**Background**

Small fabrication shops order a complete welding arm from a catalogue and install it themselves. They need a six-axis arc welding robot arm with wire feeder, wire spool, torch and laser seam tracker. We machine castings, bend sheet and assemble. We can grind round seats but not gear teeth, and cannot heat-treat aluminium.

**Goals**

- Reach 1.5 m at the tool flange.
- Carry 6 kg, torch and tracker included, centred 100 mm beyond the flange and 50 mm off its axis.
- Swing the base ±150° or more, at 200°/s or more. Turn the torch ±180° about the flange's axis.
- Repeat within ±0.1 mm at the wire.
- Weld at 350 A, 60% duty.
- Keep the torch cable (20 mm thick, with a 30 mm plug) from snagging on fixtures. Let the user change it without cutting it.
- Build 600 a year, for under US$8,000 each without welder, cabinet and tracker.

**Constraints**

- At most 230 kg with a full spool, so that a 250 kg hoist can place it.
- Supply: 220 V single phase, 2 kVA.
- Spatter, grinding dust and washing down: IP65.
- Robot safety to ISO 10218-1. Every axis holds its pose when power fails, and a runaway base axis must be stopped.
- Pedestal: a 400 mm square top with four M16 anchors on a 300 mm square.
- Tool flange: 68 mm h7 spigot, six M4 on a 55 mm circle.
- Feeder: 6.5 kg, on a pad with four M8 on 110 by 60 mm.
- Wire: 15 kg spools, 270 mm across and 103 mm wide.

---

**What the arm must hold**

The worst pose is level and fully stretched. The payload alone, 958 mm from J3, asks 6 × 9.81 × 0.958 = 56 N m there. With the arm's own mass I estimate 145 N m at J3 and 440 at J2. At J5 the payload's lever is 230 mm: 13.6 N m, plus about 2.4 for the wrist.

**1. Links that give 1.5 m**

J2 stands 165 forward of J1. The lower arm is 580 long, and the forearm runs 700.5 forward and 196 up from J3. With the wrist straight, the flange reaches 165 + 580 + √(825.5² + 196²) = 1,593 mm. The wrist centre reaches 1,472.

**2. The torch cable goes through the arm**

Laid outside, the cable would wrap round the wrist as J6 turns and catch on fixtures. So J4, the wrist and the flange are hollow. The J4 reducer has a 48 bore. A steel tube, 45 by 42, bonded in the forearm, lines it, and a printed PA12 liner gives the 30 mm plug a 31 mm way. The wrist's leads lie in a channel above it.

**3. Feeder on the elbow, spool on the turret**

The feeder sits 163 behind J3, close to the torch, and with the forearm level relieves J3 by 6.5 × 9.81 × 0.163 = 10 N m. A full spool with its holder weighs about 17 kg. On the elbow it would add 17 × 9.81 × 0.58 = 97 N m to J2, about 540 of its 600. On the turret it loads only J1.

**4. Base: keep the centre open**

A motor on the J1 axis would block the cables. The 1.5 kW motor therefore stands 102 behind it and drives a hollow cycloidal reducer through 39 and 97 teeth. Six lines rise through a tube whose bushes leave 38 mm. They lie free for about 0.95 m, so 165° twists them by 174° a metre.

In an overrun a turret pin meets a lug in the base. Its 21 mm shank should bend at about 39 kN, or 39 × 0.122 = 4.76 kN m. That absorbs an estimated 760 J in 9°. The pin is then renewed.

The drive might keep pushing at its peak. A 19 mm shank, which bends at 3.54 kN m, would then have to absorb 760 × 3.54 / (3.54 − 0.98) = 1,050 J, about its estimated limit. At 21 mm it is 760 × 4.76 / (4.76 − 0.98) = 957 J, and the limit rises at least with the square of the shank, to 1,280.

The harder blow can land 16 above the lug's foot: 39 × 16 = 624 N m. A lug 37 long and 20 wide would see 253 MPa there, and common grey iron breaks at about 250. So the lug is 30 wide and sees 112, which costs J1 about 2.4° of swing each way. At the socket's mouth the pin's root presses with about 6.6 kN per millimetre of depth. That is 6,600 / 24 = 275 MPa in compression, a third of what the iron bears, and about 6,600 / (2 × 29) = 114 in the walls beside it.

**5. One-sided lower arm**

A fork round the shoulder would need a second bearing and seat at each end. The cycloidal reducers bring their own bearings, so the arm hangs on the right and bows outward, with the harness inside. Six M12 hold J2 by friction: 6 × 55 kN × 0.15 × 0.05 m = 2,475 N m against a peak of 1,500. One dowel in a radial slot clocks the arm without fighting the pilot.

**6. A slim wrist**

Both wrist motors sit in the forearm's root and drive by belts in its two prongs. At the wrist they would add bulk and lever. J5 ends in a 100:1 strain wave unit.

J6 could end in a belt too. At 11 N m on a 36 mm radius it would pull 306 N, while the first belt pulls 34. So a bevel pair and a 16 to 75 spur pair finish the drive. We cannot grind the spur teeth after hardening, so that pair gets 0.12 of backlash.

One four-point bearing guides the torch, whose wire tip is about 420 below it. An axial play of 0.02 over its 78 mm mean diameter would move the tip 0.11. It is bought preloaded.

**7. Motors against loads**

| Axis | Motor, ratio | Needed, N m | Rated, N m |
|---|---|---|---|
| J1 | 1.5 kW, 80.9 | acceleration only | 390 |
| J2 | 1.5 kW, 121 | 440 (estimate) | 600 |
| J3 | 750 W, 81 | 145 (estimate) | 167 |
| J4 | 200 W, 100 | 16 | 42 |
| J5 | 100 W, 100 | 16 | 22 |
| J6 | 100 W, 42.2 | 2.9 | 6 |

J1's peak is 980 N m. With an estimated 74 kg m² it could reach 259°/s in 0.34 s; the supply stretches that to about 0.7 s. Every motor has a brake. Using two motor types twice, and buying all reducers, serves the cost aim.

**8. Spatter, water and welding current**

Connector box, distribution box, feeder, motors, plugs and reducers are sealed one by one. A sealed shell round the whole turret would need seals at every moving cable. The welding wire is live back to the spool, so insulating bushes hold its conduit fitting and spacers carry the feeder.

**Making 600 a year**

- Base and turret: sand-cast iron, stiff and cheap where mass does not load the arm.
- Lower arm and forearm: A356 in gravity dies with sand cores. These long links repay a die.
- Elbow housing and its covers, belt covers, wrist housing and connector box: sand-cast A356. The foundry heat-treats the aluminium links.
- Castings have 1.3° of draft or more on the faces that are drawn from the mould. Main seats carry 3 mm of stock, cover joints 2.
- Turret cover, spool bracket, flat plates and pointers: laser-cut steel, bent where needed. The tracker's link is laser-cut aluminium. No press tools.
- Gears: hobbed 16MnCr5, case-hardened, with round seats ground.
- Gaskets: die-cut. Bearings, seals, belts, pulleys and the bevel pair: bought.

**Assembly and service**

1. Press the cable tube into the base. Build turret, stop pin and J1 reducer, and bolt the carrier from below.
2. Fit the J1 motor, distribution box and J2 drive, then the lower arm.
3. Build the elbow with its J3 and J4 drives and hang it on the arm.
4. Add the forearm, draw in the wrist's leads and slide the liner under them.
5. Build the wrist on a bench, set it between the prongs, and fit the J5 reducer and trunnion from the sides.
6. Fit the wrist motors and tension the belts by their slotted plates.
7. Draw in the cables. Fill the three cycloidal reducers with grease, leaving a tenth as air, and close the covers.
8. Mount feeder, spool, torch and tracker. Set each axis at its zero mark.

The wiring is four looms with plugs, each renewed alone. One screw frees the torch cable at the feeder. The encoder cells change through a hatch.

**Check against the brief**

- Reach: met, 1,593 mm at the flange.
- Payload: met on the estimates above. If 6 kg is hung in addition to the torch, J3 needs about 173 N m and J5 about 24, and both exceed their ratings.
- Base swing: met, ±165° at 259°/s.
- Torch turn: met, ±220°. J6 also turns with J5, and the controller cancels that.
- Repeatability: missed on paper when an axis reverses, and to be tested from one side. J1's 0.2 mm of tooth backlash alone is worth 0.2 / 72.75 / 32.54 × 1,980 = 0.17 mm at the wire at full stretch when the axis reverses. The J6 pair adds about 0.1 at the wire. Together they pass the 0.2 that ±0.1 spans. Ground teeth would not mend that, as J1's reducer may itself lose an arcminute: 0.00029 × 1,980 = 0.57 mm. So the manual has programs come to each point from the same side, which is also how repeatability is measured.
- Welding current: to be tested as a whole. The torch is rated 350 A at 60%, the socket and feed-through 400 A.
- Torch cable: met. It runs inside the elbow, the wrist and the flange, and lies between the prongs of the open fork. Its plug passes every bore. It has only about 20 mm of slack, so its length matters. J4 and J6 together can twist it by 150 + 220 = 370°, so its life is to be tested. The tracker's three leads still hang in a loop outside the wrist and can catch, so a guard or a closer route for them has to be worked out before release.
- Mass: met on an estimate of 202 kg with a full spool.
- Supply: to be tested. The motors add up to 4.15 kW, so 2 kVA relies on their not all working hard at once. J1 alone would take 980 N m × 4.52 rad/s = 4.4 kW for a moment as it reaches full speed. So the controller caps what drives, brakes and controls draw together at 2 kVA. If 1.2 kW of that reaches J1, it speeds up for 0.09 s at full torque and for (760 − 55) / 1,200 = 0.59 s at that power: about 0.7 s in place of 0.34. Axes that work hard together slow each other further.
- IP65: to be tested for the sealed units and the feeder. The feeder's door is closed and lies on a gasket, as louvres would let the washing water in; without them its heat needs a test too. Missed by the turret cover and the hollow joints, which only keep spatter out, and by the spool's cover, whose slot for the wire is open. Will the buyer accept these three, as the motors, plugs and reducers inside are sealed? If not, a seal for every moving cable and for the wire has to be worked out. The model has none, and its release waits for the answer.
- ISO 10218-1: to be assessed. Every axis has a brake, but its holding torque isn't specified yet: the order must ask for at least 440 / 121 = 3.64 N m at J2's motor and 145 / 81 = 1.8 at J3's. Only J1 has a mechanical stop; the others rely on the controller. For J1, J2 and J3 it is ordered with safety-rated limits that cut the drives and drop the brakes; whether the encoders suit them is part of the assessment.
- Runaway base axis: to be tested by bending pins, in a cast socket and against a cast lug. J1's safety-rated limit also cuts the drive when J1 leaves its range. If that failed, the pin could still absorb an estimated 1,280 / 957 = 1.34 times what it must.
- Pedestal, flange and feeder pad: met. The foot is 350 square, with four 18 mm holes on a 300 square. The flange has a 68 h7 spigot and six M4 on 55, the pad four M8 on 110 by 60. The connector box behind the foot overhangs the pedestal's rear edge by 75 mm, and its plugs need room beyond that.
- Spool: met. The holder takes the 270 by 103 size.
- Cost: not costed, so the US$8,000 isn't shown. Bought parts, castings and labour have to be priced at 600 a year. Bought reducers, repeated motors, only two casting dies and laser-cut sheet serve it.

Some corners in the elbow and the lower arm are thicker than the metal that feeds them. So the foundry has to work out risers or chills for them, and the first castings are cut there to look for pores.

design.py (build123d, millimetres) builds the pieces and their assembly, and ends with product, the parts list, where each made piece names the folder of its shop programs. Its other words: bodies: what moves as one, the first standing still; joins: how the copies of a body hold; joints: a tree, each at 0 in the pose drawn; couples: gears, screws, belts and cables; cables: drawn only; order: each copy with the way it comes from, and how far; show: about six seconds of the product at work; stands: false if it is held, hung or bolted down; mounted: what a wall, door or bench holds; yearly: how many are made in a year; spec: the ratings, loads, sizes and flows of such a product; drives: what moves each axis; tools: tool points with their payload. Part 1 of 5:

FILE: design.py
"""Six-axis arc welding robot, 1.5 m reach, 6 kg, with wire feeder, spool, torch and seam tracker."""
import functools
import math
from bisect import bisect
from collections import namedtuple
from itertools import accumulate

from build123d import *


# ---------------------------------------------------------------- axes
SHOULDER_X, SHOULDER_Z = 165, 446.5
LOWER_ARM, ELBOW_OFFSET, FOREARM = 580, 196, 700.5
ROLL_SEAM = 234  # from J3 to the seam between elbow and forearm
PIVOT = FOREARM - ROLL_SEAM  # from that seam to the wrist centre
FLANGE_DROP = 125  # from the wrist centre to the tool flange
TORCH_TURN = 45

UP, DOWN, FRONT, REAR, LEFT, RIGHT = (0, 0, 1), (0, 0, -1), (1, 0, 0), (-1, 0, 0), (0, 1, 0), (0, -1, 0)
ORIGIN = (0, 0, 0)
J1 = Location()
J2 = Pos(SHOULDER_X, 0, SHOULDER_Z)
J3 = J2 * Pos(0, 0, LOWER_ARM)
J4 = J3 * Pos(ROLL_SEAM, 0, ELBOW_OFFSET)
J5 = J4 * Pos(PIVOT, 0, 0)
J6 = J5 * Pos(0, 0, -FLANGE_DROP) * Rot(0, 0, TORCH_TURN)

# ---------------------------------------------------------------- shop sizes
DRAFT, STOCK = 1.3, 3  # on castings
LEAD = 0.5  # lead-in of seats and spigots
PLAY = 0.03  # off the diameter of a made spigot
TIGHT, SLIP = 0.006, 0.02  # on a k5 bearing journal; on the seat of a ring that slides in
CLAMP_GAP = 0.2  # between two parts that clamp a bearing ring
GASKET, GASKET_SET = 1, 0.8  # free and squeezed
PITCH = {3: 0.5, 4: 0.7, 5: 0.8, 6: 1, 8: 1.25, 10: 1.5, 12: 1.75}
CLEAR = {3: 3.4, 4: 4.5, 5: 5.5, 6: 6.6, 8: 9, 10: 11, 12: 13.5}
HEAD = {3: 5.5, 4: 7, 5: 8.5, 6: 10, 8: 13, 10: 16, 12: 18}  # ISO 4762
KEY = {3: 2.5, 4: 3, 5: 4, 6: 5, 8: 6, 10: 8, 12: 10}
FINE = 1.5  # pitch of gland and plug threads
NOTCH_W, NOTCH_DEPTH = 2, 1.5  # zero marks
ON = (Align.CENTER, Align.CENTER, Align.MIN)

Drilled = namedtuple("Drilled", "points out d depth sink", defaults=[None])  # through, from the screw's seat; sink: (diameter, height) above it
Tapped = namedtuple("Tapped", "points out d depth through pitch", defaults=[False, None])
POINT_140, POINT_118 = 0.182, 0.3  # a drill's point, in diameters
Blind = namedtuple("Blind", "points out d depth reamed point", defaults=[False, POINT_140])
Seat = namedtuple("Seat", "at out steps")  # a stepped bore, (diameter, depth) from its mouth, with a lead-in
Slotted = namedtuple("Slotted", "plane width run depth")  # a blind slot along the plane's x, with a lead-in; run: between the centres of its ends
Panel = namedtuple("Panel", "corners holes flanges windows", defaults=[(), (), ()])  # sheet; a flange is (from, to, angle, Panel), to the left of its edge


# ---------------------------------------------------------------- modelling helpers
def polar(radius, angle):
    return radius * math.cos(math.radians(angle)), radius * math.sin(math.radians(angle))


def facing(at, out):
    return Plane(origin=at, x_dir=LEFT if out[0] else FRONT, z_dir=out)


def place(at, out, toward=None):
    return (Plane(at, toward, out) if toward else facing(at, out)).location


def spots(at, out, places):
    return [tuple(facing(at, out).from_local_coords(p)) for p in places]


def circle(pcd, count, start=0):
    return [polar(pcd / 2, start + 360 * k / count) for k in range(count)]


def grid(x, y, about=(0, 0)):
    return [(about[0] + i * x / 2, about[1] + k * y / 2) for i, k in ((1, 1), (-1, 1), (-1, -1), (1, -1))]


def oblong(x0, x1, y0, y1, radius=0):
    return [(x0, y0, radius), (x1, y0, radius), (x1, y1, radius), (x0, y1, radius)]


def flipped(corners):
    return [(x, -y, r) for x, y, r in corners[::-1]]


def turns(corners):
    """Each corner (x, y, radius) of an outline with the ways in and out, and the angle between them."""
    for a, b, c in zip([corners[-1], *corners], corners, [*corners[1:], corners[0]]):
        u, v = Vector(b[0] - a[0], b[1] - a[1]).normalized(), Vector(c[0] - b[0], c[1] - b[1]).normalized()
        yield Vector(b[0], b[1]), b[2] if len(b) > 2 else 0, u, v, math.atan2(u.cross(v).Z, u.dot(v))


def grown(corners, by):
    """An anticlockwise outline moved outward."""
    out = []
    for at, radius, u, v, angle in turns(corners):
        moved = at + Vector(u.Y + v.Y, -u.X - v.X) * (by / (1 + u.dot(v)))
        out.append((moved.X, moved.Y, radius and max(radius + (by if angle > 0 else -by), 1.5)))
    return out


def arcs(corners):
    """Start, end and radius (negative: clockwise) of each rounded corner."""
    return [(at - u * (run := radius * math.tan(abs(angle) / 2)), at + v * run, math.copysign(radius, angle)) for at, radius, u, v, angle in turns(corners)]


def outline(corners):
    bends = arcs(corners)
    with BuildSketch(mode=Mode.PRIVATE) as shape:
        with BuildLine():
            for (start, end, radius), (following, _, _) in zip(bends, [*bends[1:], bends[0]]):
                if radius:
                    RadiusArc(start, end, -radius)
                if (following - end).length > 1e-6:
                    Line(end, following)
        make_face()
    face = shape.face()
    return face if face.normal_at().Z > 0 else -face


def prism(plane, corners, height):
    with BuildPart() as solid:
        extrude(plane * outline(corners), height)
    return solid.part


def drafted(plane, corners, height, edge=0):
    """An outline drawn out of the mould, with its far edge rounded."""
    with BuildPart() as solid:
        extrude(plane * outline(corners), height, taper=DRAFT)
        if edge:
            fillet(solid.faces().sort_by(Axis(plane.origin, plane.z_dir))[-1].edges(), edge)
    return solid.part


def fall(height):
    return height * math.tan(math.radians(DRAFT))


def broken(profile):
    """The (radius, z) points of a profile of (diameter, z) or (diameter, z, chamfer)."""
    points = []
    for at, size, u, v, _ in turns([(p[0] / 2, *p[1:]) for p in profile]):
        points += [at - u * size, at + v * size] if size else [at]
    return [(p.X, p.Y) for p in points]


def turned(profile, plane=Plane.XY):
    with BuildPart() as solid:
        with BuildSketch(Plane(plane.origin, plane.x_dir, -plane.y_dir)):
            Polygon(*broken(profile), align=None)
        revolve(axis=Axis(plane.origin, plane.z_dir))
    return solid.part


def boss(plane, diameter, height, edge=0):
    """A round boss with draft."""
    with BuildPart() as solid:
        with Locations(plane):
            Cone(diameter / 2, diameter / 2 - fall(height), height, align=ON)
        if edge:
            fillet(solid.edges().filter_by(GeomType.CIRCLE).sort_by(Axis(plane.origin, plane.z_dir))[-1], edge)
    return solid.part


def rod(at, out, diameter, length):
    return Solid.make_cylinder(diameter / 2, length, facing(at, out))


def pitch_of(holes):
    return holes.pitch or PITCH.get(holes.d, FINE)


def tap_drill(holes):
    return round(holes.d - pitch_of(holes) + 0.001, 1)


def drill_depth(holes):
    return holes.depth + 3.5 * pitch_of(holes)


def blind_drill(holes):
    """Diameter and depth; a reamer needs a smaller and deeper hole."""
    return (round(holes.d - 0.2, 1), holes.depth + 1) if holes.reamed else (holes.d, holes.depth)


def slot_cutter(slot):
    with BuildPart() as tool:
        with BuildSketch(slot.plane):
            SlotCenterToCenter(slot.run, slot.width)
        extrude(amount=-slot.depth)
        with BuildSketch(slot.plane):
            SlotCenterToCenter(slot.run, slot.width + 2 * LEAD)
        extrude(amount=-LEAD, taper=45)
    return tool.part


def cutters(holes):
    if isinstance(holes, Slotted):
        return [slot_cutter(holes)]
    if isinstance(holes, Seat):
        (mouth, first), profile, top = holes.steps[0], [], 0
        for d, depth in holes.steps:
            profile, top = [*profile, (d, -top), (d, -depth)], depth
        return [turned([(0, 0), (mouth + 2 * LEAD, 0), (mouth, -LEAD), *profile[1:], (0, -top)], facing(holes.at, holes.out))]
    if isinstance(holes, Tapped) and not holes.through:
        core, deep = tap_drill(holes), drill_depth(holes)
        profile = [(0, 0), (holes.d, 0), (holes.d, -holes.depth), (core, -holes.depth), (core, -deep), (0, -deep - POINT_140 * core)]
    elif isinstance(holes, Blind):
        core, deep = blind_drill(holes)
        profile = [(0, 0), (holes.d, 0), *[(holes.d, -holes.depth), (core, -holes.depth)] * holes.reamed, (core, -deep), (0, -deep - holes.point * core)]
    else:
        sink = getattr(holes, "sink", None)
        profile = [*([(0, sink[1]), sink, (sink[0], 0)] if sink else [(0, 0)]), (holes.d, 0), (holes.d, -holes.depth), (0, -holes.depth)]
    tool = turned(profile)
    return [facing(p, holes.out).location * tool for p in holes.points]


def machine(*groups):
    """Takes holes and seats out of the part that is being built."""
    add([tool for holes in groups for tool in cutters(holes)], mode=Mode.SUBTRACT)


# A dowel is pressed into one part, whose hole an undersize reamer leaves that much tight, and slides into the other
DOWEL_PRESS = 0.02
CARRIER_PRESS, DOWEL_RUN = 0.01, 2  # an m6 dowel in a reducer's steel carrier, and its room along the radius in the link
Dowel = namedtuple("Dowel", "d length sunk")
DOWEL_3, DOWEL_4, DOWEL_5, DOWEL_8, DOWEL_KEY = Dowel(3, 10, 6), Dowel(4, 10, 6), Dowel(5, 16, 9), Dowel(8, 20, 11), Dowel(8, 14, 9)


def dowel_seats(pin, points, out, press=DOWEL_PRESS):
    return Blind(points, out, pin.d - press, pin.sunk + 1, True)


def dowel_holes(pin, points, out):
    return Blind(points, out, pin.d + SLIP, pin.length - pin.sunk + 1, True)


def dowel_slot(pin, at, pilot):
    """In a pilot's floor, along its radius: the pilot centres, and the dowel only clocks."""
    centre = Vector(pilot.at) - Vector(pilot.out) * pilot.steps[0][1]
    return Slotted(Plane(at, Vector(at) - centre, pilot.out), pin.d + SLIP, DOWEL_RUN, pin.length - pin.sunk + 1)


GREASE_PLUG, GREASE_PITCH, GREASE_PLUG_L, GREASE_WAY = 10, 1, 8, 8


def grease_port(at, out, wall):
    """The thread for a plug or a grease nipple, and the way from it through the wall."""
    return Tapped([at], out, GREASE_PLUG, GREASE_PLUG_L + 4, pitch=GREASE_PITCH), Drilled([at], out, GREASE_WAY, wall)


def notch(start, end):
    """A zero mark along x: a gauge blade enters it and the mark on the next link together."""
    half = NOTCH_W / 2
    return oblong(start - half, end + half, -half, half, half)


def folded(panel, thickness, radius, plane=Plane.XY):
    """A sheet with its flanges."""
    with BuildPart() as sheet:
        extrude(plane * outline(panel.corners), thickness)
        for x, y, d in panel.holes:
            with Locations(plane * Pos(x, y)):
                Cylinder(d / 2, thickness, align=ON, mode=Mode.SUBTRACT)
        for corners in panel.windows:
            extrude(plane * outline(corners), thickness, mode=Mode.SUBTRACT)
        for start, end, angle, flange in panel.flanges:
            a, b = plane.from_local_coords(start), plane.from_local_coords(end)
            edge, centre = Plane(a, b - a, plane.z_dir), thickness + radius if angle > 0 else -radius
            strip = Plane(a, edge.x_dir, -edge.y_dir) * outline(oblong(0, (b - a).length, 0, thickness))
            revolve(strip, Axis(a + edge.z_dir * centre, edge.x_dir * math.copysign(1, angle)), abs(angle))
            add(folded(flange, thickness, radius, Plane(edge.location * Pos(0, 0, centre) * Rot(angle, 0, 0) * Pos(0, 0, -centre))))
    return sheet.part


def section(x, y0, y1, z0, z1, n, mid, slope):
    """The outline across X at x: y0 to y1 wide at height mid, z0 to z1 high; n is its fullness above and below. Both halves lean in from mid."""
    y, half, edges = (y0 + y1) / 2, (y1 - y0) / 2, []
    for high, power in zip((z1 - mid, z0 - mid), n):
        lean = min(slope * abs(high), 0.6 * half)
        angles = [k * math.pi / 400 for k in range(401)]
        rise = [abs(math.sin(t)) ** (2 / power) if 0 < k < 400 else 0 for k, t in enumerate(angles)]
        fine = [Vector(x, y + (half - lean * r) * math.copysign(abs(math.cos(t)) ** (2 / power), math.cos(t)), mid + high * r) for t, r in zip(angles, rise)]
        run = [0, *accumulate((b - a).length for a, b in zip(fine, fine[1:]))]
        marks = [(bisect(run, s := run[-1] * k / 12) - 1, s) for k in range(1, 12)]
        points = [fine[0], *(fine[i] + (fine[i + 1] - fine[i]) * ((s - run[i]) / (run[i + 1] - run[i])) for i, s in marks), fine[-1]]
        ways = [Vector(0, -lean, way * high).normalized() * (run[-1] / 12) for way in (1, -1)]
        edges.append(Edge.make_spline(points, ways, parameters=list(range(13)), scale=False))
    return Wire(edges)


def barrel(row, depth):
    """Rows that close an end as a barrel about the section's height."""
    x, y0, y1, z0, z1, n, mid = row
    y, out = (y0 + y1) / 2, []
    for f in (0.12, 0.2, 0.3, 0.4, 0.5, 0.6, 0.7, 0.8, 0.87, 0.93, 0.97, 0.99, 1):
        high = 1 - (1 - f) ** 4 * 1.3
        out.append((x + depth * (1 - math.sqrt(1 - f * f)), y + (y0 - y) * f, y + (y1 - y) * f, mid + (z0 - mid) * high, mid + (z1 - mid) * high, n, mid))
    return out


def even(rows):
    """Rows at even steps, on curves that pass through the given ones without overshoot."""
    flat = [(*r[:5], *(r[5] if isinstance(r[5], tuple) else (r[5], r[5])), r[6]) for r in rows]
    steps = [math.hypot(b[0] - a[0], max(abs(v - u) for u, v in zip(a[1:5], b[1:5]))) for a, b in zip(flat, flat[1:])]
    rates = [[(v - u) / h for u, v in zip(a, b)] for a, b, h in zip(flat, flat[1:], steps)]
    slopes = [rates[0], *([2 * p * q / (p + q) if p * q > 0 else 0 for p, q in zip(a, b)] for a, b in zip(rates, rates[1:])), rates[-1]]
    out, count = [], min(max(round(sum(steps) / 15), 12), 48)
    for i in range(count):
        s, k = i * sum(steps) / (count - 1), 0
        while k < len(steps) - 1 and s > steps[k]:
            s, k = s - steps[k], k + 1
        t, h = s / steps[k], steps[k]
        r = [(1 + 2 * t) * (1 - t) ** 2 * a + t * (1 - t) ** 2 * h * p + t * t * (3 - 2 * t) * b + t * t * (t - 1) * h * q for a, b, p, q in zip(flat[k], flat[k + 1], slopes[k], slopes[k + 1])]
        out.append((*r[:5], (r[5], r[6]), r[7]))
    return out


def sculpted(rows, parting=0, wall=0, ends=None):
    """An upright link through rows (z, rear, front, right, left, fullness), parted at that y. With wall: the room inside. ends: the radii of barrels that close it."""
    rows = [(*r, parting) for r in rows]
    if wall:
        near = [(rows[max(k - 1, 0)], rows[min(k + 1, len(rows) - 1)]) for k in range(len(rows))]
        rows = [(r[0], *(r[i] + wall * math.hypot(1, (b[i] - a[i]) / (b[0] - a[0])) * (1 if i % 2 else -1) for i in range(1, 5)), *r[5:]) for r, (a, b) in zip(rows, near)]
    if ends:
        rows = barrel(rows[0], ends[0]) + rows[1:-1] + barrel(rows[-1], -ends[1])[::-1]
    rows = even(rows)
    near = [(rows[max(k - 1, 0)], rows[min(k + 1, len(rows) - 1)]) for k in range(len(rows))]
    steep = [min(math.hypot(1, max(abs(b[1] - a[1]), abs(b[2] - a[2])) / (b[0] - a[0])), 4) for a, b in near]
    upright = Plane(ORIGIN, x_dir=UP, z_dir=LEFT)
    return Solid.make_loft([upright * section(*r, math.tan(math.radians(2)) * s) for r, s in zip(rows, steep)])


# ---------------------------------------------------------------- bought drives
# AC servomotors with brake and absolute encoder: face on z = 0, shaft along +z, sockets toward +x
Servo = namedtuple("Servo", "frame pilot pilot_h pcd screw holes flange body cap shaft length collar socket")
SERVO_130 = Servo(130, 110, 5, 145, 8, 4, 12, 120, 32, 22, 38, 6, 26)
SERVO_80 = Servo(80, 70, 3, 90, 6, 4, 9, 98, 30, 19, 35, 4, 16)
SERVO_60 = Servo(60, 50, 3, 70, 5, 4, 7, 74, 22, 14, 30, 3.5, 10)
SERVO_40 = Servo(40, 30, 2.5, 46, 4, 2, 5, 76, 20, 8, 25, 3, 5)
KEY_W, KEY_OUT, KEYWAY_OUT = 6, 2.5, 2.8  # DIN 6885 key in the two large motor shafts
FLAT = 1  # for the set screw, on the small ones
END_SCREW = 6  # in the large shafts' ends

# Two-stage cycloidal reducers with their own angular-contact bearings: flange seat on z = 0, output toward +z
Cycloid = namedtuple("Cycloid", "od flange pilot pilot_h nose out out_z screw case_holes out_screw out_holes bore ratio dowels inlet")
CYCLOID_1 = Cycloid(222, 22, 182, 16, 38, 150, 46, 8, circle(204, 8, 22.5), 10, circle(112, 9, 10), 48, 32.54, circle(112, 1, 30), None)
CYCLOID_2 = Cycloid(192, 20, 160, 20, 33, 135, 40, 8, circle(176, 16, 11.25), 12, [polar(50, a + b) for a in (0, 180) for b in (-35, 0, 35)], 25, 121, circle(100, 1, 65), (0, 52))
CYCLOID_3 = Cycloid(145, 18, 120, 18, 32, 105, 40, 6, circle(133, 16, 11.25), 10, [polar(35, a + b) for a in (0, 180) for b in (-40, 0, 40)], 19, 81, circle(70, 1, 90), (0, -42))
CORD, GLAND_DEPTH, SEAT_GAP = 3, 2.3, 0.3  # O-rings in the reducers' end faces
INLET_RING, INLET_GLAND = (12, 1.5), 1.15  # round the grease way through a carrier
CENTRE_HUB, CENTRE_PILOT, CENTRE_Z = 84, 60, -28  # hollow input of the J1 reducer
CENTRE_HOLES = circle(72, 6)

# Strain wave units: flange seat on z = 0, output toward +z
ROLL_OD, ROLL_FLANGE, ROLL_BODY, ROLL_DEPTH, ROLL_OUT, ROLL_OUT_Z = 147, 11, 115, 32.5, 97, 25
ROLL_BORE, ROLL_SHAFT, ROLL_INPUT, ROLL_INPUT_Z, ROLL_RATIO = 48, 54, 66, -39.5, 50
ROLL_CASE_HOLES, ROLL_OUT_HOLES, ROLL_INPUT_HOLES, ROLL_BACK_HOLES = circle(132, 12, 15), circle(72, 12, 15), circle(57, 6), grid(44, 82)
ROLL_DOWEL, BEND_DOWEL = circle(72, 1, 270), circle(44, 1)
BEND_OD, BEND_FLANGE, BEND_BODY, BEND_DEPTH, BEND_OUT, BEND_OUT_Z, BEND_RATIO = 92, 4.5, 76, 16, 54, 20, 100
BEND_CASE_HOLES, BEND_OUT_HOLES = circle(84, 8, 22.5), circle(44, 8, 22.5)

# 3MGT belts: teeth of the driven wheel, of the driving wheel and of the belt, and its width
Belt = namedtuple("Belt", "driven driver teeth width")
BELT_4, BELT_5, BELT_6 = Belt(72, 36, 103, 9), Belt(24, 24, 266, 6), Belt(60, 16, 242, 6)
BELT_PITCH, BELT_BACK, BELT_LAND, BELT_TOOTH = 3, 0.8, 0.38, 1.1
GROOVE = [(0.3, -1.35), (0.3, 1.35), (-1.2, 0.55, 0.6), (-1.2, -0.55, 0.6)]  # the hobbed 3MGT groove about the rim, with straight flanks

# Bevel pair of J6, and the spur pair from its upright shaft to the flange
BEVEL_MODULE, BEVEL_PINION, BEVEL_WHEEL, BEVEL_FACE, BEVEL_BACKLASH = 0.8, 15, 36, 5, 0.03
Spur = namedtuple("Spur", "module teeth backlash shift", defaults=[0])
PINION_6, SPUR_6 = Spur(1, 16, 0.06, 0.3), Spur(1, 75, 0.06, -0.3)
BEVEL_OFFSET = SPUR_6.module * (SPUR_6.teeth + PINION_6.teeth) / 2
BEVEL_HUB, BEVEL_HUB_Z, BEVEL_PIN_Z = 14, -15, -11.5
CROSS_PIN, CROSS_PIN_L = 2.5, 12  # spring pins through the bevel shaft's hubs
SHIM, PINION_SPACER = (8.1, 11, 0.5), (8.1, 11, 3)  # the shims are picked to set the mesh

# Ball bearings and lip seals: bore, outside, width
SMALL_BEARING, GEAR_BEARING, SPUR_BEARING, TRUNNION_BEARING, FLANGE_BEARING = (8, 16, 5), (8, 19, 6), (8, 22, 7), (50, 66, 8), (70, 86, 8)
JOURNAL = SMALL_BEARING[0] + TIGHT
SEAL_1, SEAL_2, SEAL_3, SEAL_NECK, SEAL_FLANGE = (45, 62, 8), (40, 62, 7), (30, 47, 7), (50, 62, 5), (68, 85, 8)


def servo_holes(motor):
    return circle(motor.pcd, motor.holes, 45)


def servo_screws(motor):
    return Drilled(spots((0, 0, -motor.flange), UP, servo_holes(motor)), DOWN, CLEAR[motor.screw], motor.flange)


def servo_sockets(motor):
    """The mouths of the power and the encoder socket."""
    return [(motor.frame / 2 + motor.socket, 0, -motor.body + 0.14 * motor.frame), (0.36 * motor.frame + motor.socket, 0, -motor.body - motor.cap / 2)]


def rotor_profile(motor, gap):
    """Shaft, magnet drum, brake disc and encoder disc."""
    d, f, b = motor.shaft + 4, motor.frame, motor.body
    steps = [(d, motor.collar), (d, -0.15 * b + gap), (0.5 * f, -0.15 * b + gap), (0.5 * f, -0.62 * b - gap), (d, -0.62 * b - gap), (d, -0.8 * b + gap),
             (0.66 * f, -0.8 * b + gap), (0.66 * f, -0.84 * b - gap), (0.5 * d, -0.84 * b - gap), (0.5 * d, -b - 6 + gap), (0.45 * f, -b - 6 + gap), (0.45 * f, -b - 8 - gap)]
    return [(0, motor.collar), *((d + 2 * gap, z) for d, z in steps), (0, -b - 8 - gap)]


def servo_case(motor):
    half = motor.frame / 2
    with BuildPart() as case:
        with BuildSketch():
            Rectangle(motor.frame, motor.frame)
            chamfer(vertices(), 0.05 * motor.frame)
        extrude(amount=-motor.flange)
        with BuildSketch(Plane.XY.offset(-motor.flange)):
            Rectangle(motor.frame, motor.frame)
            chamfer(vertices(), 0.2 * motor.frame)
            with PolarLocations(motor.pcd / 2, 4, 45):  # flutes for the screws
                Circle(HEAD[motor.screw] / 2 + 1.2, mode=Mode.SUBTRACT)
        extrude(amount=motor.flange - motor.body)
        add(turned([(0, -motor.body), (0.78 * motor.frame, -motor.body), (0.74 * motor.frame, -motor.body - motor.cap, 3), (0, -motor.body - motor.cap)]))
        add(turned([(0, 0), (motor.pilot - PLAY, 0), (motor.pilot - PLAY, motor.pilot_h, LEAD), (0, motor.pilot_h)]))
        for x, _, z in servo_sockets(motor):
            add(rod((x, 0, z), REAR, min(0.24 * motor.frame, 0.75 * motor.cap), x - 0.6 * half))
        add(turned(rotor_profile(motor, 0.2)), mode=Mode.SUBTRACT)
        machine(servo_screws(motor))
    return case.part


def shaft_end(motor):
    return Tapped([(0, 0, motor.length)], UP, END_SCREW, 17)


def servo_shaft(motor):
    with BuildPart() as shaft:
        add(turned(rotor_profile(motor, 0)))
        add(turned([(0, 0), (motor.shaft, 0), (motor.shaft, motor.length, LEAD), (0, motor.length)]))
        if motor.shaft > 14:
            with BuildSketch(Plane.YZ.offset(motor.shaft / 2 - 2)):
                with Locations((0, motor.length - 15)):
                    SlotOverall(25, KEY_W, rotation=90)
            extrude(amount=2 + KEY_OUT)
            machine(shaft_end(motor))
        else:
            add(prism(Plane.XY.offset(motor.length - 18), oblong(motor.shaft / 2 - FLAT, motor.shaft, -9, 9), 18), mode=Mode.SUBTRACT)
    return shaft.part


def make_servo_130(): return servo_case(SERVO_130)
def make_servo_130_shaft(): return servo_shaft(SERVO_130)
def make_servo_80(): return servo_case(SERVO_80)
def make_servo_80_shaft(): return servo_shaft(SERVO_80)
def make_servo_60(): return servo_case(SERVO_60)
def make_servo_60_shaft(): return servo_shaft(SERVO_60)
def make_servo_40(): return servo_case(SERVO_40)
def make_servo_40_shaft(): return servo_shaft(SERVO_40)


def case_screws(unit):
    return Drilled(spots((0, 0, unit.flange), UP, unit.case_holes), UP, CLEAR[unit.screw], unit.flange)


def carrier_threads(unit):
    return Tapped(spots((0, 0, unit.out_z), UP, unit.out_holes), UP, unit.out_screw, 20)


def carrier_dowel(unit):
    return dowel_seats(DOWEL_8, spots((0, 0, unit.out_z), UP, unit.dowels), UP, CARRIER_PRESS)


def ring_bores(unit):
    """Bores of the O-rings in the case's pilot and in the output face: each lies between the grease and the screw holes."""
    return unit.pilot - 16, unit.bore + 15


def ring_groove(bore, z0, z1, cord=CORD):
    return turned([(bore - 1, z0), (bore + 2 * cord + 1, z0), (bore + 2 * cord + 1, z1), (bore - 1, z1)])


def carrier_profile(unit, gap):
    d, low = unit.out + 2 * gap, -unit.pilot_h + 0.5
    return [(0, low - 5 * gap), (d - 8, low - 5 * gap), (d - 8, -gap), (d + 8, -gap), (d + 8, unit.flange + gap), (d, unit.flange + gap), (d, unit.out_z, LEAD), (0, unit.out_z)]


def cycloid_case(unit):
    pilot = unit.pilot - PLAY
    with BuildPart() as case:
        add(turned([(0, -unit.pilot_h), (pilot, -unit.pilot_h, 1), (pilot, 0), (unit.od, 0, 1), (unit.od, unit.flange, 1), (pilot - 2, unit.flange), (pilot - 2, unit.nose, 1), (0, unit.nose)]))
        add(turned(carrier_profile(unit, 0.2)), mode=Mode.SUBTRACT)
        add(ring_groove(ring_bores(unit)[0], -unit.pilot_h, -unit.pilot_h + GLAND_DEPTH - SEAT_GAP), mode=Mode.SUBTRACT)
        machine(case_screws(unit))
    return case.part


def cycloid_carrier(unit):
    with BuildPart() as carrier:
        add(turned(carrier_profile(unit, -PLAY / 2)))
        Cylinder(unit.bore / 2, 4 * unit.out_z, mode=Mode.SUBTRACT)
        if unit is CYCLOID_1:
            add([rod((0, 0, 2.2), DOWN, CENTRE_HUB + 0.4, 30), rod((0, 0, 2.2), DOWN, CENTRE_HUB + 8.4, 10.4)], mode=Mode.SUBTRACT)
            add(rod((0, 0, unit.out_z), DOWN, ring_bores(unit)[1] - 3, 3), mode=Mode.SUBTRACT)  # lets the grease into the bore
        else:
            with Locations(unit.inlet):
                Cylinder(GREASE_WAY / 2, 4 * unit.out_z, mode=Mode.SUBTRACT)
                add(ring_groove(INLET_RING[0], unit.out_z - INLET_GLAND, unit.out_z, INLET_RING[1]), mode=Mode.SUBTRACT)
        add(ring_groove(ring_bores(unit)[1], unit.out_z - GLAND_DEPTH, unit.out_z), mode=Mode.SUBTRACT)
        machine(carrier_threads(unit), carrier_dowel(unit))
    return carrier.part


INPUT_END = 30  # the input gear's end, in the reducer


def input_gear(unit, motor, face, seal):
    """A sleeve keyed on the motor's shaft, whose face is that far behind the seat."""
    start, tip, neck = motor.collar - face, motor.length - face, unit.bore - 3
    with BuildPart() as gear:
        add(turned([(motor.shaft + PLAY, start, LEAD), (seal[0], start, 1.5), (seal[0], tip + 6, 1), (neck, tip + 6), (neck, INPUT_END, 1), (CLEAR[END_SCREW], INPUT_END), (CLEAR[END_SCREW], tip), (motor.shaft + PLAY, tip)]))
        add(prism(Plane.XY.offset(start), oblong(0, motor.shaft / 2 + KEYWAY_OUT, -KEY_W / 2 - 0.01, KEY_W / 2 + 0.01), tip - start), mode=Mode.SUBTRACT)
    return gear.part


CENTRE_THREADS = Tapped(spots((0, 0, CENTRE_Z), UP, CENTRE_HOLES), DOWN, 5, 10)


def make_j1_reducer_input():
    with BuildPart() as hub:
        add(turned([(CYCLOID_1.bore, 2), (CENTRE_HUB + 8, 2), (CENTRE_HUB + 8, -8), (CENTRE_HUB, -8), (CENTRE_HUB, CENTRE_Z, LEAD), (CENTRE_PILOT - PLAY, CENTRE_Z), (CENTRE_PILOT - PLAY, CENTRE_Z - 5, LEAD), (CYCLOID_1.bore, CENTRE_Z - 5)]))
        machine(CENTRE_THREADS)
    return hub.part


def make_j1_reducer_case(): return cycloid_case(CYCLOID_1)
def make_j1_reducer_carrier(): return cycloid_carrier(CYCLOID_1)
def make_j2_reducer_case(): return cycloid_case(CYCLOID_2)
def make_j2_reducer_carrier(): return cycloid_carrier(CYCLOID_2)
def make_j2_reducer_input(): return input_gear(CYCLOID_2, SERVO_130, MOTOR_2_Y - REDUCER_Y, SEAL_2)
def make_j3_reducer_case(): return cycloid_case(CYCLOID_3)
def make_j3_reducer_carrier(): return cycloid_carrier(CYCLOID_3)
def make_j3_reducer_input(): return input_gear(CYCLOID_3, SERVO_80, MOTOR_3_Y - REDUCER_Y, SEAL_3)


ROLL_CASE_SCREWS = Drilled(spots((0, 0, ROLL_FLANGE), UP, ROLL_CASE_HOLES), UP, CLEAR[5], ROLL_FLANGE)
ROLL_OUT_THREADS = Tapped(spots((0, 0, ROLL_OUT_Z), UP, ROLL_OUT_HOLES), UP, 5, 9)
ROLL_INPUT_THREADS = Tapped(spots((0, 0, ROLL_INPUT_Z), UP, ROLL_INPUT_HOLES), DOWN, 4, 6, True)
ROLL_BACK_THREADS = Tapped(spots((0, 0, -ROLL_DEPTH), UP, ROLL_BACK_HOLES), DOWN, 5, 12)


def make_j4_reducer_case():
    body, top = ROLL_BODY - PLAY, ROLL_OUT_Z - 5
    with BuildPart() as case:
        add(turned([(ROLL_SHAFT + 0.4, -ROLL_DEPTH), (body, -ROLL_DEPTH, 1), (body, 0), (ROLL_OD, 0), (ROLL_OD, ROLL_FLANGE, LEAD), (body, ROLL_FLANGE), (body, top, 1),
                    (ROLL_OUT + 0.4, top), (ROLL_OUT + 0.4, 14.2), (ROLL_OUT + 8.4, 14.2), (ROLL_OUT + 8.4, 2), (ROLL_SHAFT + 0.4, 2)]))
        machine(ROLL_CASE_SCREWS, ROLL_BACK_THREADS)
    return case.part


def make_j4_reducer_output():
    with BuildPart() as disc:
        add(turned([(ROLL_SHAFT + 0.4, 2.2), (ROLL_OUT + 8, 2.2), (ROLL_OUT + 8, 14), (ROLL_OUT - PLAY, 14), (ROLL_OUT - PLAY, ROLL_OUT_Z, LEAD), (ROLL_SHAFT + 0.4, ROLL_OUT_Z)]))
        machine(ROLL_OUT_THREADS, dowel_holes(DOWEL_5, spots((0, 0, ROLL_OUT_Z), UP, ROLL_DOWEL), UP))
    return disc.part


def make_j4_reducer_input():
    with BuildPart() as shaft:
        add(turned([(ROLL_BORE, ROLL_INPUT_Z), (ROLL_INPUT - PLAY, ROLL_INPUT_Z, LEAD), (ROLL_INPUT - PLAY, -ROLL_DEPTH - 0.2), (ROLL_SHAFT, -ROLL_DEPTH - 0.2), (ROLL_SHAFT, ROLL_OUT_Z - 1), (ROLL_BORE, ROLL_OUT_Z - 1)]))
        machine(ROLL_INPUT_THREADS)
    return shaft.part


BEND_CASE_SCREWS = Drilled(spots((0, 0, -1.5), UP, BEND_CASE_HOLES), DOWN, CLEAR[3], 1.5, (6, 3))
BEND_OUT_SCREWS = Drilled(spots((0, 0, -1.5), UP, BEND_OUT_HOLES), DOWN, CLEAR[3], BEND_OUT_Z + 1.5, (6, 3))


def make_j5_reducer_case():
    body, bore = BEND_BODY - PLAY, BEND_OUT + 0.4
    with BuildPart() as case:
        add(turned([(bore, -BEND_FLANGE), (BEND_OD, -BEND_FLANGE, LEAD), (BEND_OD, 0), (body, 0), (body, BEND_DEPTH, 1), (bore, BEND_DEPTH), (bore, 12.2), (bore + 8, 12.2), (bore + 8, 3.8), (bore, 3.8)]))
        machine(BEND_CASE_SCREWS)
    return case.part


def make_j5_reducer_output():
    d = BEND_OUT - PLAY
    with BuildPart() as disc:
        add(turned([(12.4, -BEND_FLANGE), (d, -BEND_FLANGE), (d, 4), (d + 8, 4), (d + 8, 12), (d, 12), (d, BEND_OUT_Z, LEAD), (0, BEND_OUT_Z), (0, 12.2), (34.4, 12.2), (34.4, 1.8), (12.4, 1.8)]))
        machine(BEND_OUT_SCREWS, dowel_holes(DOWEL_3, spots((0, 0, BEND_OUT_Z), UP, BEND_DOWEL), UP))
    return disc.part


def make_j5_reducer_input():
    with BuildPart() as shaft:
        add(turned([(0, -14), (8, -14, LEAD), (8, -4), (12, -4), (12, 2), (34, 2), (34, 12), (0, 12)]))
        add(prism(Plane.XY.offset(-14), oblong(4 - FLAT, 8, -4, 4), 9), mode=Mode.SUBTRACT)
    return shaft.part


def pitch_radius(teeth):
    return teeth * BELT_PITCH / (2 * math.pi)


def rim(teeth):
    """A pulley's diameter over its teeth."""
    return round(2 * (pitch_radius(teeth) - BELT_LAND), 2)


def span(belt):
    """The distance between the wheels that the belt's length gives."""
    r1, r2, c = pitch_radius(belt.driven), pitch_radius(belt.driver), belt.teeth * BELT_PITCH / 2
    for _ in range(60):
        a = math.asin((r1 - r2) / c)
        c = (belt.teeth * BELT_PITCH - r1 * (math.pi + 2 * a) - r2 * (math.pi - 2 * a)) / (2 * math.cos(a))
    return round(c, 2)


def two_wheels(belt):
    return [(span(belt), 0, pitch_radius(belt.driver)), (0, 0, pitch_radius(belt.driven))]


def course(wheels):
    """A belt's way anticlockwise round wheels (x, y, radius). For each wheel: the heading on to it, the length round it and the run to the next."""
    pairs = list(zip(wheels, [*wheels[1:], wheels[0]]))
    runs = [math.sqrt(math.dist(a[:2], b[:2]) ** 2 - (a[2] - b[2]) ** 2) for a, b in pairs]
    headings = [math.atan2(b[1] - a[1], b[0] - a[0]) + math.atan2(a[2] - b[2], run) for (a, b), run in zip(pairs, runs)]
    return [(on, (off - on) * r % (2 * math.pi * r), run) for (_, _, r), on, off, run in zip(wheels, [headings[-1], *headings], headings, runs)]


def toothed_belt(belt, wheels):
    """The driver is the first wheel, on +x, and has a tooth at its far side."""
    stretches = course(wheels)
    starts = [0, *accumulate(wrap + run for _, wrap, run in stretches)]

    def point(s, out):
        s %= starts[-1]
        k = bisect(starts, s) - 1
        (x, y, r), (on, wrap, _), s = wheels[k], stretches[k], s - starts[k]
        heading, run = on + min(s, wrap) / r, max(s - wrap, 0)
        return x + (r + out) * math.sin(heading) + run * math.cos(heading), y - (r + out) * math.cos(heading) + run * math.sin(heading)

    tooth, first = [(-0.9, 0), (-0.4, BELT_TOOTH), (0.4, BELT_TOOTH), (0.9, 0)], stretches[0][1] / 2
    with BuildPart() as loop:
        with BuildSketch():
            with BuildLine():
                for start, (_, wrap, run) in zip(starts, stretches):
                    ends = [point(start + s, BELT_BACK) for s in (0, wrap / 2, wrap, wrap + run)]
                    ThreePointArc(*ends[:3])
                    Line(*ends[2:])
            make_face()
            Polygon(*[point(first + k * BELT_PITCH + s, -BELT_LAND - deep) for k in range(belt.teeth) for s, deep in tooth], align=None, mode=Mode.SUBTRACT)
        extrude(amount=belt.width / 2, both=True)
    return loop.part


def make_j4_belt(): return toothed_belt(BELT_4, two_wheels(BELT_4))
def make_j5_belt(): return toothed_belt(BELT_5, two_wheels(BELT_5))
def make_j6_belt(): return toothed_belt(BELT_6, two_wheels(BELT_6))


def toothed_rim(teeth, start=0):
    """A pulley's section, with a groove at that angle from +x."""
    with BuildSketch(mode=Mode.PRIVATE) as disc:
        Circle(rim(teeth) / 2)
        with PolarLocations(rim(teeth) / 2, teeth, start):
            add(outline(GROOVE), mode=Mode.SUBTRACT)
    return disc.sketch


def set_screw_hole(teeth, bore, z=0):
    return Tapped([(rim(teeth) / 2, 0, z)], FRONT, 3, rim(teeth) / 2 - bore / 2 + 0.5, True)


def cross_hole(diameter, *heights):
    return Drilled([(diameter / 2, 0, z) for z in heights], FRONT, CROSS_PIN, diameter)


def pulley(teeth, bore, belt, screw_z=0):
    """A flanged pulley centred on z = 0; its set screw goes in by the groove on +x."""
    face, half = belt.width / 2 + 0.7, belt.width / 2 + 1.5
    with BuildPart() as wheel:
        extrude(toothed_rim(teeth), face, both=True)
        with Locations((0, 0, face), (0, 0, -half)):
            Cylinder(rim(teeth) / 2 + 1.6, half - face, align=ON)
        Cylinder((bore + PLAY) / 2, 40, mode=Mode.SUBTRACT)
        machine(set_screw_hole(teeth, bore, screw_z))
    return wheel.part


def make_j4_motor_pulley(): return pulley(BELT_4.driver, SERVO_60.shaft, BELT_4)
def make_j5_pulley(): return pulley(BELT_5.driver, SERVO_40.shaft, BELT_5)
def make_j6_motor_pulley(): return pulley(BELT_6.driver, SERVO_40.shaft, BELT_6)


INPUT_6_SCREW_Z = 1.8


def make_j6_input_pulley():
    """Recessed over the trunnion's nose; its hub bears on the outer bearing's inner ring."""
    hub = -BELT_Y + PINION_BEARING_Y[1] + GEAR_BEARING[2]
    with BuildPart() as wheel:
        add(pulley(BELT_6.driven, GEAR_BEARING[0], BELT_6, INPUT_6_SCREW_Z))
        add(turned([(0, -5), (TRUNNION_NOSE + 2, -5), (TRUNNION_NOSE + 2, -1), (SHIM[1], -1), (SHIM[1], hub), (0, hub)]), mode=Mode.SUBTRACT)
    return wheel.part


def tooth_flank(module, teeth, backlash, shift=0):
    """Radius and half angle along an involute flank, from root to tip."""
    pitch = module * teeth / 2
    base = pitch * math.cos(math.radians(20))
    roll = lambda r: math.tan(t := math.acos(min(base / r, 1))) - t
    radii = [pitch + module * (k + shift) for k in (-1.25, -0.8, -0.4, 0, 0.5, 1)]
    thickness = module * (math.pi / 2 + 2 * shift * math.tan(math.radians(20))) - backlash
    return [(r, thickness / (2 * pitch) + roll(pitch) - roll(r)) for r in radii]


def over_teeth(gear):
    return gear.module * (gear.teeth + 2 + 2 * gear.shift)


def bevel_teeth(teeth, mate, start):
    """Straight bevel teeth on a cone whose apex is the origin, lying toward -z."""
    cone, reach = math.atan2(teeth, mate), BEVEL_MODULE * math.hypot(teeth, mate) / 2
    back = reach * math.tan(cone)
    flank = tooth_flank(BEVEL_MODULE, teeth / math.cos(cone), BEVEL_BACKLASH / 2)
    toe = 1 - BEVEL_FACE / reach

    def heel(r, angle):
        radius = r * math.cos(cone)
        return Vector(radius * math.cos(angle), radius * math.sin(angle), -reach * math.cos(cone) + (r - back) * math.sin(cone))

    root, tip = heel(flank[0][0], 0), heel(flank[-1][0], 0)
    inner = heel(flank[0][0] - 0.5, 0)
    with BuildPart() as gear:
        add(turned([(0, inner.Z * toe), *((2 * p.X, p.Z) for p in (inner * toe, tip * toe, tip, inner)), (0, inner.Z)]))
        gap = [heel(r, side * (math.pi / teeth - half / math.cos(cone))) for side, way in ((-1, 1), (1, -1)) for r, half in [*flank[:-1], (flank[-1][0] + 0.3, flank[-1][1] - 0.2 / back)][::way]]
        far = [p * (1.1 * root.Z / p.Z) for p in gap]
        space = Solid(Shell([Face(Wire.make_polygon(corners)) for corners in (far, *((ORIGIN, b, a) for a, b in zip(far, [*far[1:], far[0]])))]))
        with PolarLocations(0, teeth, start + 180 / teeth):
            add(space, mode=Mode.SUBTRACT)
    return gear.part


def make_bevel_wheel():
    with BuildPart() as wheel:
        add(bevel_teeth(BEVEL_WHEEL, BEVEL_PINION, 0))
        add(rod((0, 0, BEVEL_HUB_Z), UP, BEVEL_HUB, 9))
        Cylinder((GEAR_BEARING[0] + PLAY) / 2, 40, mode=Mode.SUBTRACT)
        machine(cross_hole(BEVEL_HUB, BEVEL_PIN_Z))
    return wheel.part


def make_bevel_pinion():
    """Cut on its shaft; the flat for the pulley faces +x."""
    heel, shoulder, end = -BEVEL_MODULE * BEVEL_WHEEL / 2 - 0.4, BEVEL_OFFSET - PINION_SEAT + SHIM[2], BEVEL_OFFSET - BELT_Y - 4.5
    with BuildPart() as pinion:
        add(bevel_teeth(BEVEL_PINION, BEVEL_WHEEL, PINION_PHASE))
        add(turned([(0, heel), (9.4, heel), (9.4, shoulder), (JOURNAL, shoulder), (JOURNAL, end, LEAD), (0, end)]))
        add(prism(Plane.XY.offset(end), oblong(4 - FLAT, 8, -4, 4), 6), mode=Mode.SUBTRACT)
    return pinion.part


def bearing_ring(size, outer):
    bore, outside, width = size
    middle = bore + (outside - bore) / 3 if size in (SMALL_BEARING, GEAR_BEARING, SPUR_BEARING) else (bore + outside) / 2
    d0, d1 = (middle + 0.3, outside) if outer else (bore, middle - 0.1)
    with BuildPart() as ring:
        add(turned([(d0, 0, 0.3 * (not outer)), (d1, 0, 0.3 * outer), (d1, width, 0.3 * outer), (d0, width, 0.3 * (not outer))]))
    return ring.part


def make_small_bearing_outer(): return bearing_ring(SMALL_BEARING, True)
def make_small_bearing_inner(): return bearing_ring(SMALL_BEARING, False)
def make_gear_bearing_outer(): return bearing_ring(GEAR_BEARING, True)
def make_gear_bearing_inner(): return bearing_ring(GEAR_BEARING, False)
def make_spur_bearing_outer(): return bearing_ring(SPUR_BEARING, True)
def make_spur_bearing_inner(): return bearing_ring(SPUR_BEARING, False)
def make_trunnion_bearing_outer(): return bearing_ring(TRUNNION_BEARING, True)
def make_trunnion_bearing_inner(): return bearing_ring(TRUNNION_BEARING, False)
def make_flange_bearing_outer(): return bearing_ring(FLANGE_BEARING, True)
def make_flange_bearing_inner(): return bearing_ring(FLANGE_BEARING, False)


def lip_seal(size):
    """The air side lies on z = 0; jacket and lip have the sizes that they take when fitted."""
    bore, outside, w = size
    case = [(outside, 0, 0.4), (outside, w, 0.4), (outside - 0.45 * w, w), (outside - 0.45 * w, 0.28 * w)]
    lip = [(0.6, 0.28), (0.7, 0.85), (0.46, 0.95), (0, 0.72), (0.41, 0.28), (0.44, 0)]
    with BuildPart() as seal:
        add(turned(case + [(bore + a * w, b * w) for a, b in lip]))
    return seal.part


def o_ring(bore, cord=CORD):
    with BuildPart() as ring:
        Torus((bore + cord) / 2, cord / 2)
    return ring.part


# ---------------------------------------------------------------- standard parts
def socket(d, top, depth, across):
    return prism(Plane.XY.offset(top - depth), circle(across / math.cos(math.pi / 6), 6), depth)


@functools.cache
def cap_screw(d, length):
    with BuildPart() as screw:
        add(turned([(0, -length), (d, -length, min(0.12 * d, 0.6)), (d, 0), (HEAD[d], 0), (HEAD[d], d, 0.08 * d), (0, d)]))
        add(socket(d, d, 0.55 * d, KEY[d]), mode=Mode.SUBTRACT)
    return screw.part


def make_set_screw():
    with BuildPart() as screw:
        add(turned([(0, -3), (3, -3, 0.35), (3, 0), (0, 0)]))
        add(socket(3, 0, 1.2, 1.5), mode=Mode.SUBTRACT)
    return screw.part


def washer(bore, outside, thickness):
    with BuildPart() as disc:
        Cylinder(outside / 2, thickness, align=ON)
        Cylinder(bore / 2, thickness, align=ON, mode=Mode.SUBTRACT)
    return disc.part


def dowel(pin):
    """It stands on its lead, a cone of 15 degrees."""
    lead = 0.2 * pin.d
    with BuildPart() as body:
        with Locations((0, 0, lead)):
            Cylinder(pin.d / 2, pin.length - lead, align=ON)
        fillet(body.edges().sort_by(Axis.Z)[-1], 0.08 * pin.d)
        Cone(pin.d / 2 - lead * math.tan(math.radians(15)), pin.d / 2, lead, align=ON)
    return body.part


def make_spring_pin():
    """It hangs from z = 0."""
    wall, slot = 0.5, 0.3
    with BuildPart() as pin:
        with Locations((0, 0, -CROSS_PIN_L / 2)):
            Cylinder(CROSS_PIN / 2, CROSS_PIN_L)
            chamfer(pin.edges().filter_by(GeomType.CIRCLE), wall, wall / 2)
            Cylinder(CROSS_PIN / 2 - wall, CROSS_PIN_L, mode=Mode.SUBTRACT)
        with Locations((0, -CROSS_PIN / 2, -CROSS_PIN_L / 2)):
            Box(slot, CROSS_PIN, CROSS_PIN_L, mode=Mode.SUBTRACT)
    return pin.part


def make_taper_plug():
    with BuildPart() as plug:
        add(turned([(0, -GREASE_PLUG_L), (GREASE_PLUG, -GREASE_PLUG_L, 0.6), (GREASE_PLUG, 0, 0.6), (0, 0)]))
        add(socket(GREASE_PLUG, 0, 4, 5), mode=Mode.SUBTRACT)
    return plug.part


PLUG, PLUG_RING = 20, (20.2, 24, 1.5)


def make_screw_plug():
    with BuildPart() as plug:
        add(turned([(0, -14), (PLUG, -14, 1), (PLUG, 0), (25, 0), (25, 4, 0.5), (0, 4)]))
        add(socket(PLUG, 4, 7.5, 10), mode=Mode.SUBTRACT)
    return plug.part


def gland(thread, bore, height, neck=8):
    """A screw-in fitting: its hexagon bears on z = 0."""
    across = thread + 5
    with BuildPart() as fitting:
        add(prism(Plane.XY, circle(across / math.cos(math.pi / 6), 6), 0.22 * height))
        add(turned([(0, -neck), (thread, -neck, 0.7), (thread, 0.3 * height), (across, 0.3 * height, 0.6), (across, height, min(0.2 * height, (across - bore) / 2 - 1)), (0, height)]))
        if bore:
            Cylinder(bore / 2, 4 * height, mode=Mode.SUBTRACT)
    return fitting.part


# Keyed round plugs: the coupling nut bears on z = 0, with its thread under it
Plug, PLUG_THREAD_L, PLUG_PITCH = namedtuple("Plug", "d thread cable length"), 7, 1
SMALL_PLUG, ENCODER_PLUG, MOTOR_PLUG, ARM_PLUG, WRIST_PLUG = Plug(14, 12, 8, 14), Plug(20, 17, 11, 14), Plug(30, 27, 15, 14), Plug(36, 33, 25, 14), Plug(18, 15, 13, 24)

def round_plug(plug):
    nut, shell = 0.6 * plug.length, plug.d - 2
    with BuildPart() as body:
        add(turned([(0, -PLUG_THREAD_L), (plug.thread, -PLUG_THREAD_L, 0.6), (plug.thread, 0), (plug.d, 0), (plug.d, nut, LEAD), (shell, nut), (shell, plug.length, LEAD), (plug.cable, plug.length), (plug.cable, nut), (0, nut)]))
    return body.part


def plug_socket(plug, at, out):
    return Tapped([at], out, plug.thread, PLUG_THREAD_L + 2, True, PLUG_PITCH)


def hex_nut(d, across, height):
    with BuildPart() as nut:
        add(prism(Plane.XY, circle(across / math.cos(math.pi / 6), 6), height))
        add(turned([(d, 0), (1.2 * across, 0, 0.1 * across), (1.2 * across, height, 0.1 * across), (d, height)]), mode=Mode.INTERSECT)
    return nut.part


GROMMET_LIP, GROMMET_RIM = 2.2, 4


def grommet(hole, bore, wall, behind=GROMMET_RIM):
    """The wall's outer face lies on z = 0; the lip behind it snaps through."""
    with BuildPart() as ring:
        add([rod(ORIGIN, UP, hole + 2 * GROMMET_RIM, GROMMET_LIP), rod((0, 0, -wall), DOWN, hole + 2 * behind, GROMMET_LIP)])
        fillet(ring.edges(), 0.4 * GROMMET_LIP)
        add(rod(ORIGIN, DOWN, hole, wall))
        Hole(bore / 2)
        fillet(ring.edges().filter_by(GeomType.CIRCLE).filter_by(lambda e: abs(e.radius - bore / 2) < 0.01), 0.2 * GROMMET_LIP)
    return ring.part


LUG_T, LUG_END, STAR_T = 1, (0, 20, 3), 0.7


def earth_thread(at, out):
    return Tapped([at], out, 6, 10)


def make_earth_lug():
    """A ring terminal; the wire leaves along +y."""
    with BuildPart() as lug:
        add(prism(Plane.XY, oblong(-6, 6, -6, 12, 5), LUG_T))
        add(rod(LUG_END, RIGHT, 6, 12))
        Hole(CLEAR[6] / 2)
    return lug.part


def make_star_washer():
    with BuildPart() as star:
        add(washer(6.4, 11, STAR_T))
        with PolarLocations(5.5, 12):
            Box(2.6, 0.8, 2, mode=Mode.SUBTRACT)
    return star.part


WELD_CABLE, HARNESS, TRACKER_LEAD = 18, 25, 6
Clip = namedtuple("Clip", "d reach hole")
WELD_CLIP, HARNESS_CLIP, LEAD_CLIP = Clip(WELD_CABLE, 16, 5.3), Clip(HARNESS, 19, 5.3), Clip(13, 17, 4.3)
CLIP_LEGS, CLIP_WALL = 2, 2.3  # band and rubber liner are drawn as one


def clip_eye(clip):
    return Pos(clip.reach, 0, clip.d / 2 + CLIP_WALL)


def p_clip(clip):
    """The cable runs along y, beside the screw at the origin."""
    x, _, z = clip_eye(clip).position
    with BuildPart() as band:
        with BuildSketch(Plane.XZ):
            with Locations((x, z)):
                Circle(z)
            with Locations((-6, 0)):
                Rectangle(x + 6, CLIP_LEGS, align=Align.MIN)
            with Locations((x, z)):
                Circle(clip.d / 2, mode=Mode.SUBTRACT)
        extrude(amount=6, both=True)
        Cylinder(clip.hole / 2, 10, mode=Mode.SUBTRACT)
    return band.part


# ---------------------------------------------------------------- cast covers and their gaskets
# The joint face lies on z = 0. facets: planes that slope the lid off; pad: (x, y, diameter, inside, outside) of a boss in the lid
Cover = namedtuple("Cover", "corners height edge screws lug facets pad", defaults=[(), None])
COVER_WALL, COVER_BOSS, COVER_SCREW, COVER_NOTCH, COVER_STOCK, GASKET_RIM = 3.5, 14, 4, 8, 2, 9.5
UNDER_COVER = Plane.XY.offset(-COVER_STOCK)


def cover_screws(cover):
    return Drilled(spots((0, 0, cover.lug), UP, cover.screws), UP, CLEAR[COVER_SCREW], cover.lug)


def cover_notches(cover):
    """A plane under each screw's head, its x pointing out through the rim."""
    rim = outline(cover.corners).outer_wire()
    return [Plane((*at, cover.lug), rim.closest_points(Vector(at))[0] - Vector(at), UP) for at in cover.screws]


def cover_pattern(cover):
    with BuildPart() as lid:
        add(drafted(UNDER_COVER, cover.corners, cover.height + COVER_STOCK, cover.edge))
        for facet in cover.facets:
            split(bisect_by=facet, keep=Keep.BOTTOM)
        if cover.pad:
            x, y, diameter, _, outside = cover.pad
            add(boss(facing((x, y, cover.height - 7), UP), diameter, outside + 7, 1.5))
    return lid.part


def cover_room(cover):
    with BuildPart() as room:
        add(drafted(UNDER_COVER, grown(cover.corners, -COVER_WALL), cover.height + COVER_STOCK - COVER_WALL, cover.edge - COVER_WALL))
        for facet in cover.facets:
            split(bisect_by=facet.offset(-COVER_WALL), keep=Keep.BOTTOM)
        add([boss(facing((x, y, cover.height), DOWN), COVER_BOSS, cover.height + COVER_STOCK) for x, y in cover.screws], mode=Mode.SUBTRACT)
        if cover.pad:
            x, y, diameter, inside, _ = cover.pad
            add(boss(facing((x, y, cover.height), DOWN), diameter, inside), mode=Mode.SUBTRACT)
    return room.part


def cast_cover(cover, *holes):
    with BuildPart() as lid:
        add(cover_pattern(cover))
        add(cover_room(cover), mode=Mode.SUBTRACT)
        split(bisect_by=Plane.XY)
        half = COVER_NOTCH / 2
        add([prism(plane, oblong(-half, COVER_BOSS, -half, half, half), cover.height) for plane in cover_notches(cover)], mode=Mode.SUBTRACT)
        machine(cover_screws(cover), *holes)
    return lid.part


def gasket(corners, window, screws, hole, thickness=GASKET):
    with BuildPart() as sheet:
        extrude(outline(corners), thickness)
        extrude(outline(window), thickness, mode=Mode.SUBTRACT)
        with Locations(*screws):
            Cylinder(hole / 2, thickness, align=ON, mode=Mode.SUBTRACT)
    return sheet.part


# ---------------------------------------------------------------- base
FOOT, FOOT_WAIST, FOOT_PAD, FOOT_H, ANCHOR_SQUARE, ANCHOR_HOLE = 350, 326, 57, 28, 300, 18
BASE_D, BASE_H, BASE_WALL = 322, 169, 11
NECK_W, BOX_W, BOX_FLANGE, BOX_DEPTH = 224, 286, 10, 100
RIB_DEPTH, BASE_FLOOR, BASE_OPENING = 14, 24, 140
DECK_UNDER, DECK_TOP, CARRIER_Z, CARRIER_PILOT = 58, 76, 78, 4
J1_SEAT_Z = CARRIER_Z + CYCLOID_1.out_z
TUBE_D, TUBE_BORE, TUBE_FOOT, TUBE_TOP = SEAL_1[0], 41, 62, 196
BUSH_BORE, BUSH_FLANGE, BUSH_T, BUSH_L = 38, 52, 4, 20  # line both mouths of the tube
# The turret's pin meets the base's lug just past the end of J1's range. In an overrun its shank bends and stops the arm, and it is then renewed.
# Its thick root is bonded, without a press, in a deep socket, and its shank starts inside the socket's mouth
STOP_RADIUS, STOP_D, STOP_SHANK, STOP_TIP, STOP_SUNK, STOP_LUG_W, STOP_LUG_TOP = 122, 24, 21, 80, 60, 30, 94
STOP_SHANK_L, STOP_CONE = 49, 4
BOTTOM_D, BOTTOM_T, BOTTOM_RECESS = 170, 2, 7

FOOT_CORNER = [(FOOT_WAIST / 2, FOOT / 2 - FOOT_PAD - 12, 12), (FOOT / 2, FOOT / 2 - FOOT_PAD, 12), (FOOT / 2, FOOT / 2, 16), (FOOT / 2 - FOOT_PAD, FOOT / 2, 12), (FOOT / 2 - FOOT_PAD - 12, FOOT_WAIST / 2, 12)]
FOOT_OUTLINE = [(*polar(math.hypot(x, y), math.degrees(math.atan2(y, x)) + turn), r) for turn in (0, 90, 180, 270) for x, y, r in FOOT_CORNER]
SIDE_POCKET = [(93, -22, 6), (146, -76, 6), (146, 76, 6), (93, 22, 6)]
FLOOR_WINDOW, RING_GAP = oblong(98, 142, -13, 13, 12), oblong(60, 100, -12, 12, 2)
CORNER_POCKET = [(95, -30, 6), (172, -30, 6), (190, 0, 10), (172, 30, 6), (95, 30, 6)]
ANCHORS = Drilled(spots(ORIGIN, DOWN, grid(ANCHOR_SQUARE, ANCHOR_SQUARE)), DOWN, ANCHOR_HOLE, FOOT_H)
CLAMP_HOLES = Drilled(spots((0, 0, FOOT_H), UP, circle(354, 4, 45)), UP, 9, FOOT_H - RIB_DEPTH)  # hold the casting on the mill
CARRIER_SCREWS = Drilled(spots((0, 0, DECK_UNDER), DOWN, CYCLOID_1.out_holes), DOWN, CLEAR[10], CARRIER_Z - DECK_UNDER, (18, STOCK))
CARRIER_SEAT = Seat((0, 0, CARRIER_Z + CARRIER_PILOT), UP, [(CYCLOID_1.out, CARRIER_PILOT)])
TUBE_SEAT = Seat((0, 0, CARRIER_Z), UP, [(TUBE_D, CARRIER_Z - TUBE_FOOT), (TUBE_BORE + 0.5, CARRIER_Z - DECK_UNDER + STOCK)])
CARRIER_DOWEL = dowel_slot(DOWEL_8, *spots((0, 0, CARRIER_Z), DOWN, CYCLOID_1.dowels), CARRIER_SEAT)
GALLERY_Z, GALLERY_END, INLET_SUNK = (DECK_UNDER + DECK_TOP) / 2, 27, 10  # J1's grease goes in through the deck and rises inside the carrier's O-ring
J1_INLET = grease_port((0, BASE_D / 2 - INLET_SUNK, GALLERY_Z), LEFT, 0)[0]
GALLERY = [Blind([(0, BASE_D / 2, GALLERY_Z)], LEFT, 14, INLET_SUNK, point=POINT_118), Blind(J1_INLET.points, LEFT, tap_drill(J1_INLET), BASE_D / 2 - INLET_SUNK - GALLERY_END, point=POINT_118)]
RISER = Blind([(0, GALLERY_END + 1, CARRIER_Z)], UP, 4, CARRIER_Z - GALLERY_Z)
BASE_NOTCH = (146, 160)  # J1's zero, from and to that radius
FOOT_NOTCH, FOOT_NOTCH_H = oblong(155, 175, -58, 58, 8), 12  # in three sides of the foot
NECK_THREADS = [Tapped([(-124, side * NECK_W / 2, z) for z in (55, 100, 145)], (0, side, 0), 5, 9) for side in (-1, 1)]
BOTTOM_SEAT = Seat(ORIGIN, DOWN, [(BOTTOM_D + 1, BOTTOM_RECESS)])
BOTTOM_HOLES = circle(156, 4, 45)
BOTTOM_THREADS = Tapped(spots((0, 0, BOTTOM_RECESS), DOWN, BOTTOM_HOLES), DOWN, 4, 8)
BASE_EARTH = earth_thread((3 - BASE_D / 2, 0, (DECK_UNDER + DECK_TOP) / 2), REAR)
BOX_Z, BOX_H = 87, 164
BOX_HOLES = grid(BOX_W - 26, BOX_H - 26)
BOX_THREADS = Tapped(spots((-FOOT / 2, 0, BOX_Z), REAR, BOX_HOLES), REAR, 6, BOX_FLANGE + 3)
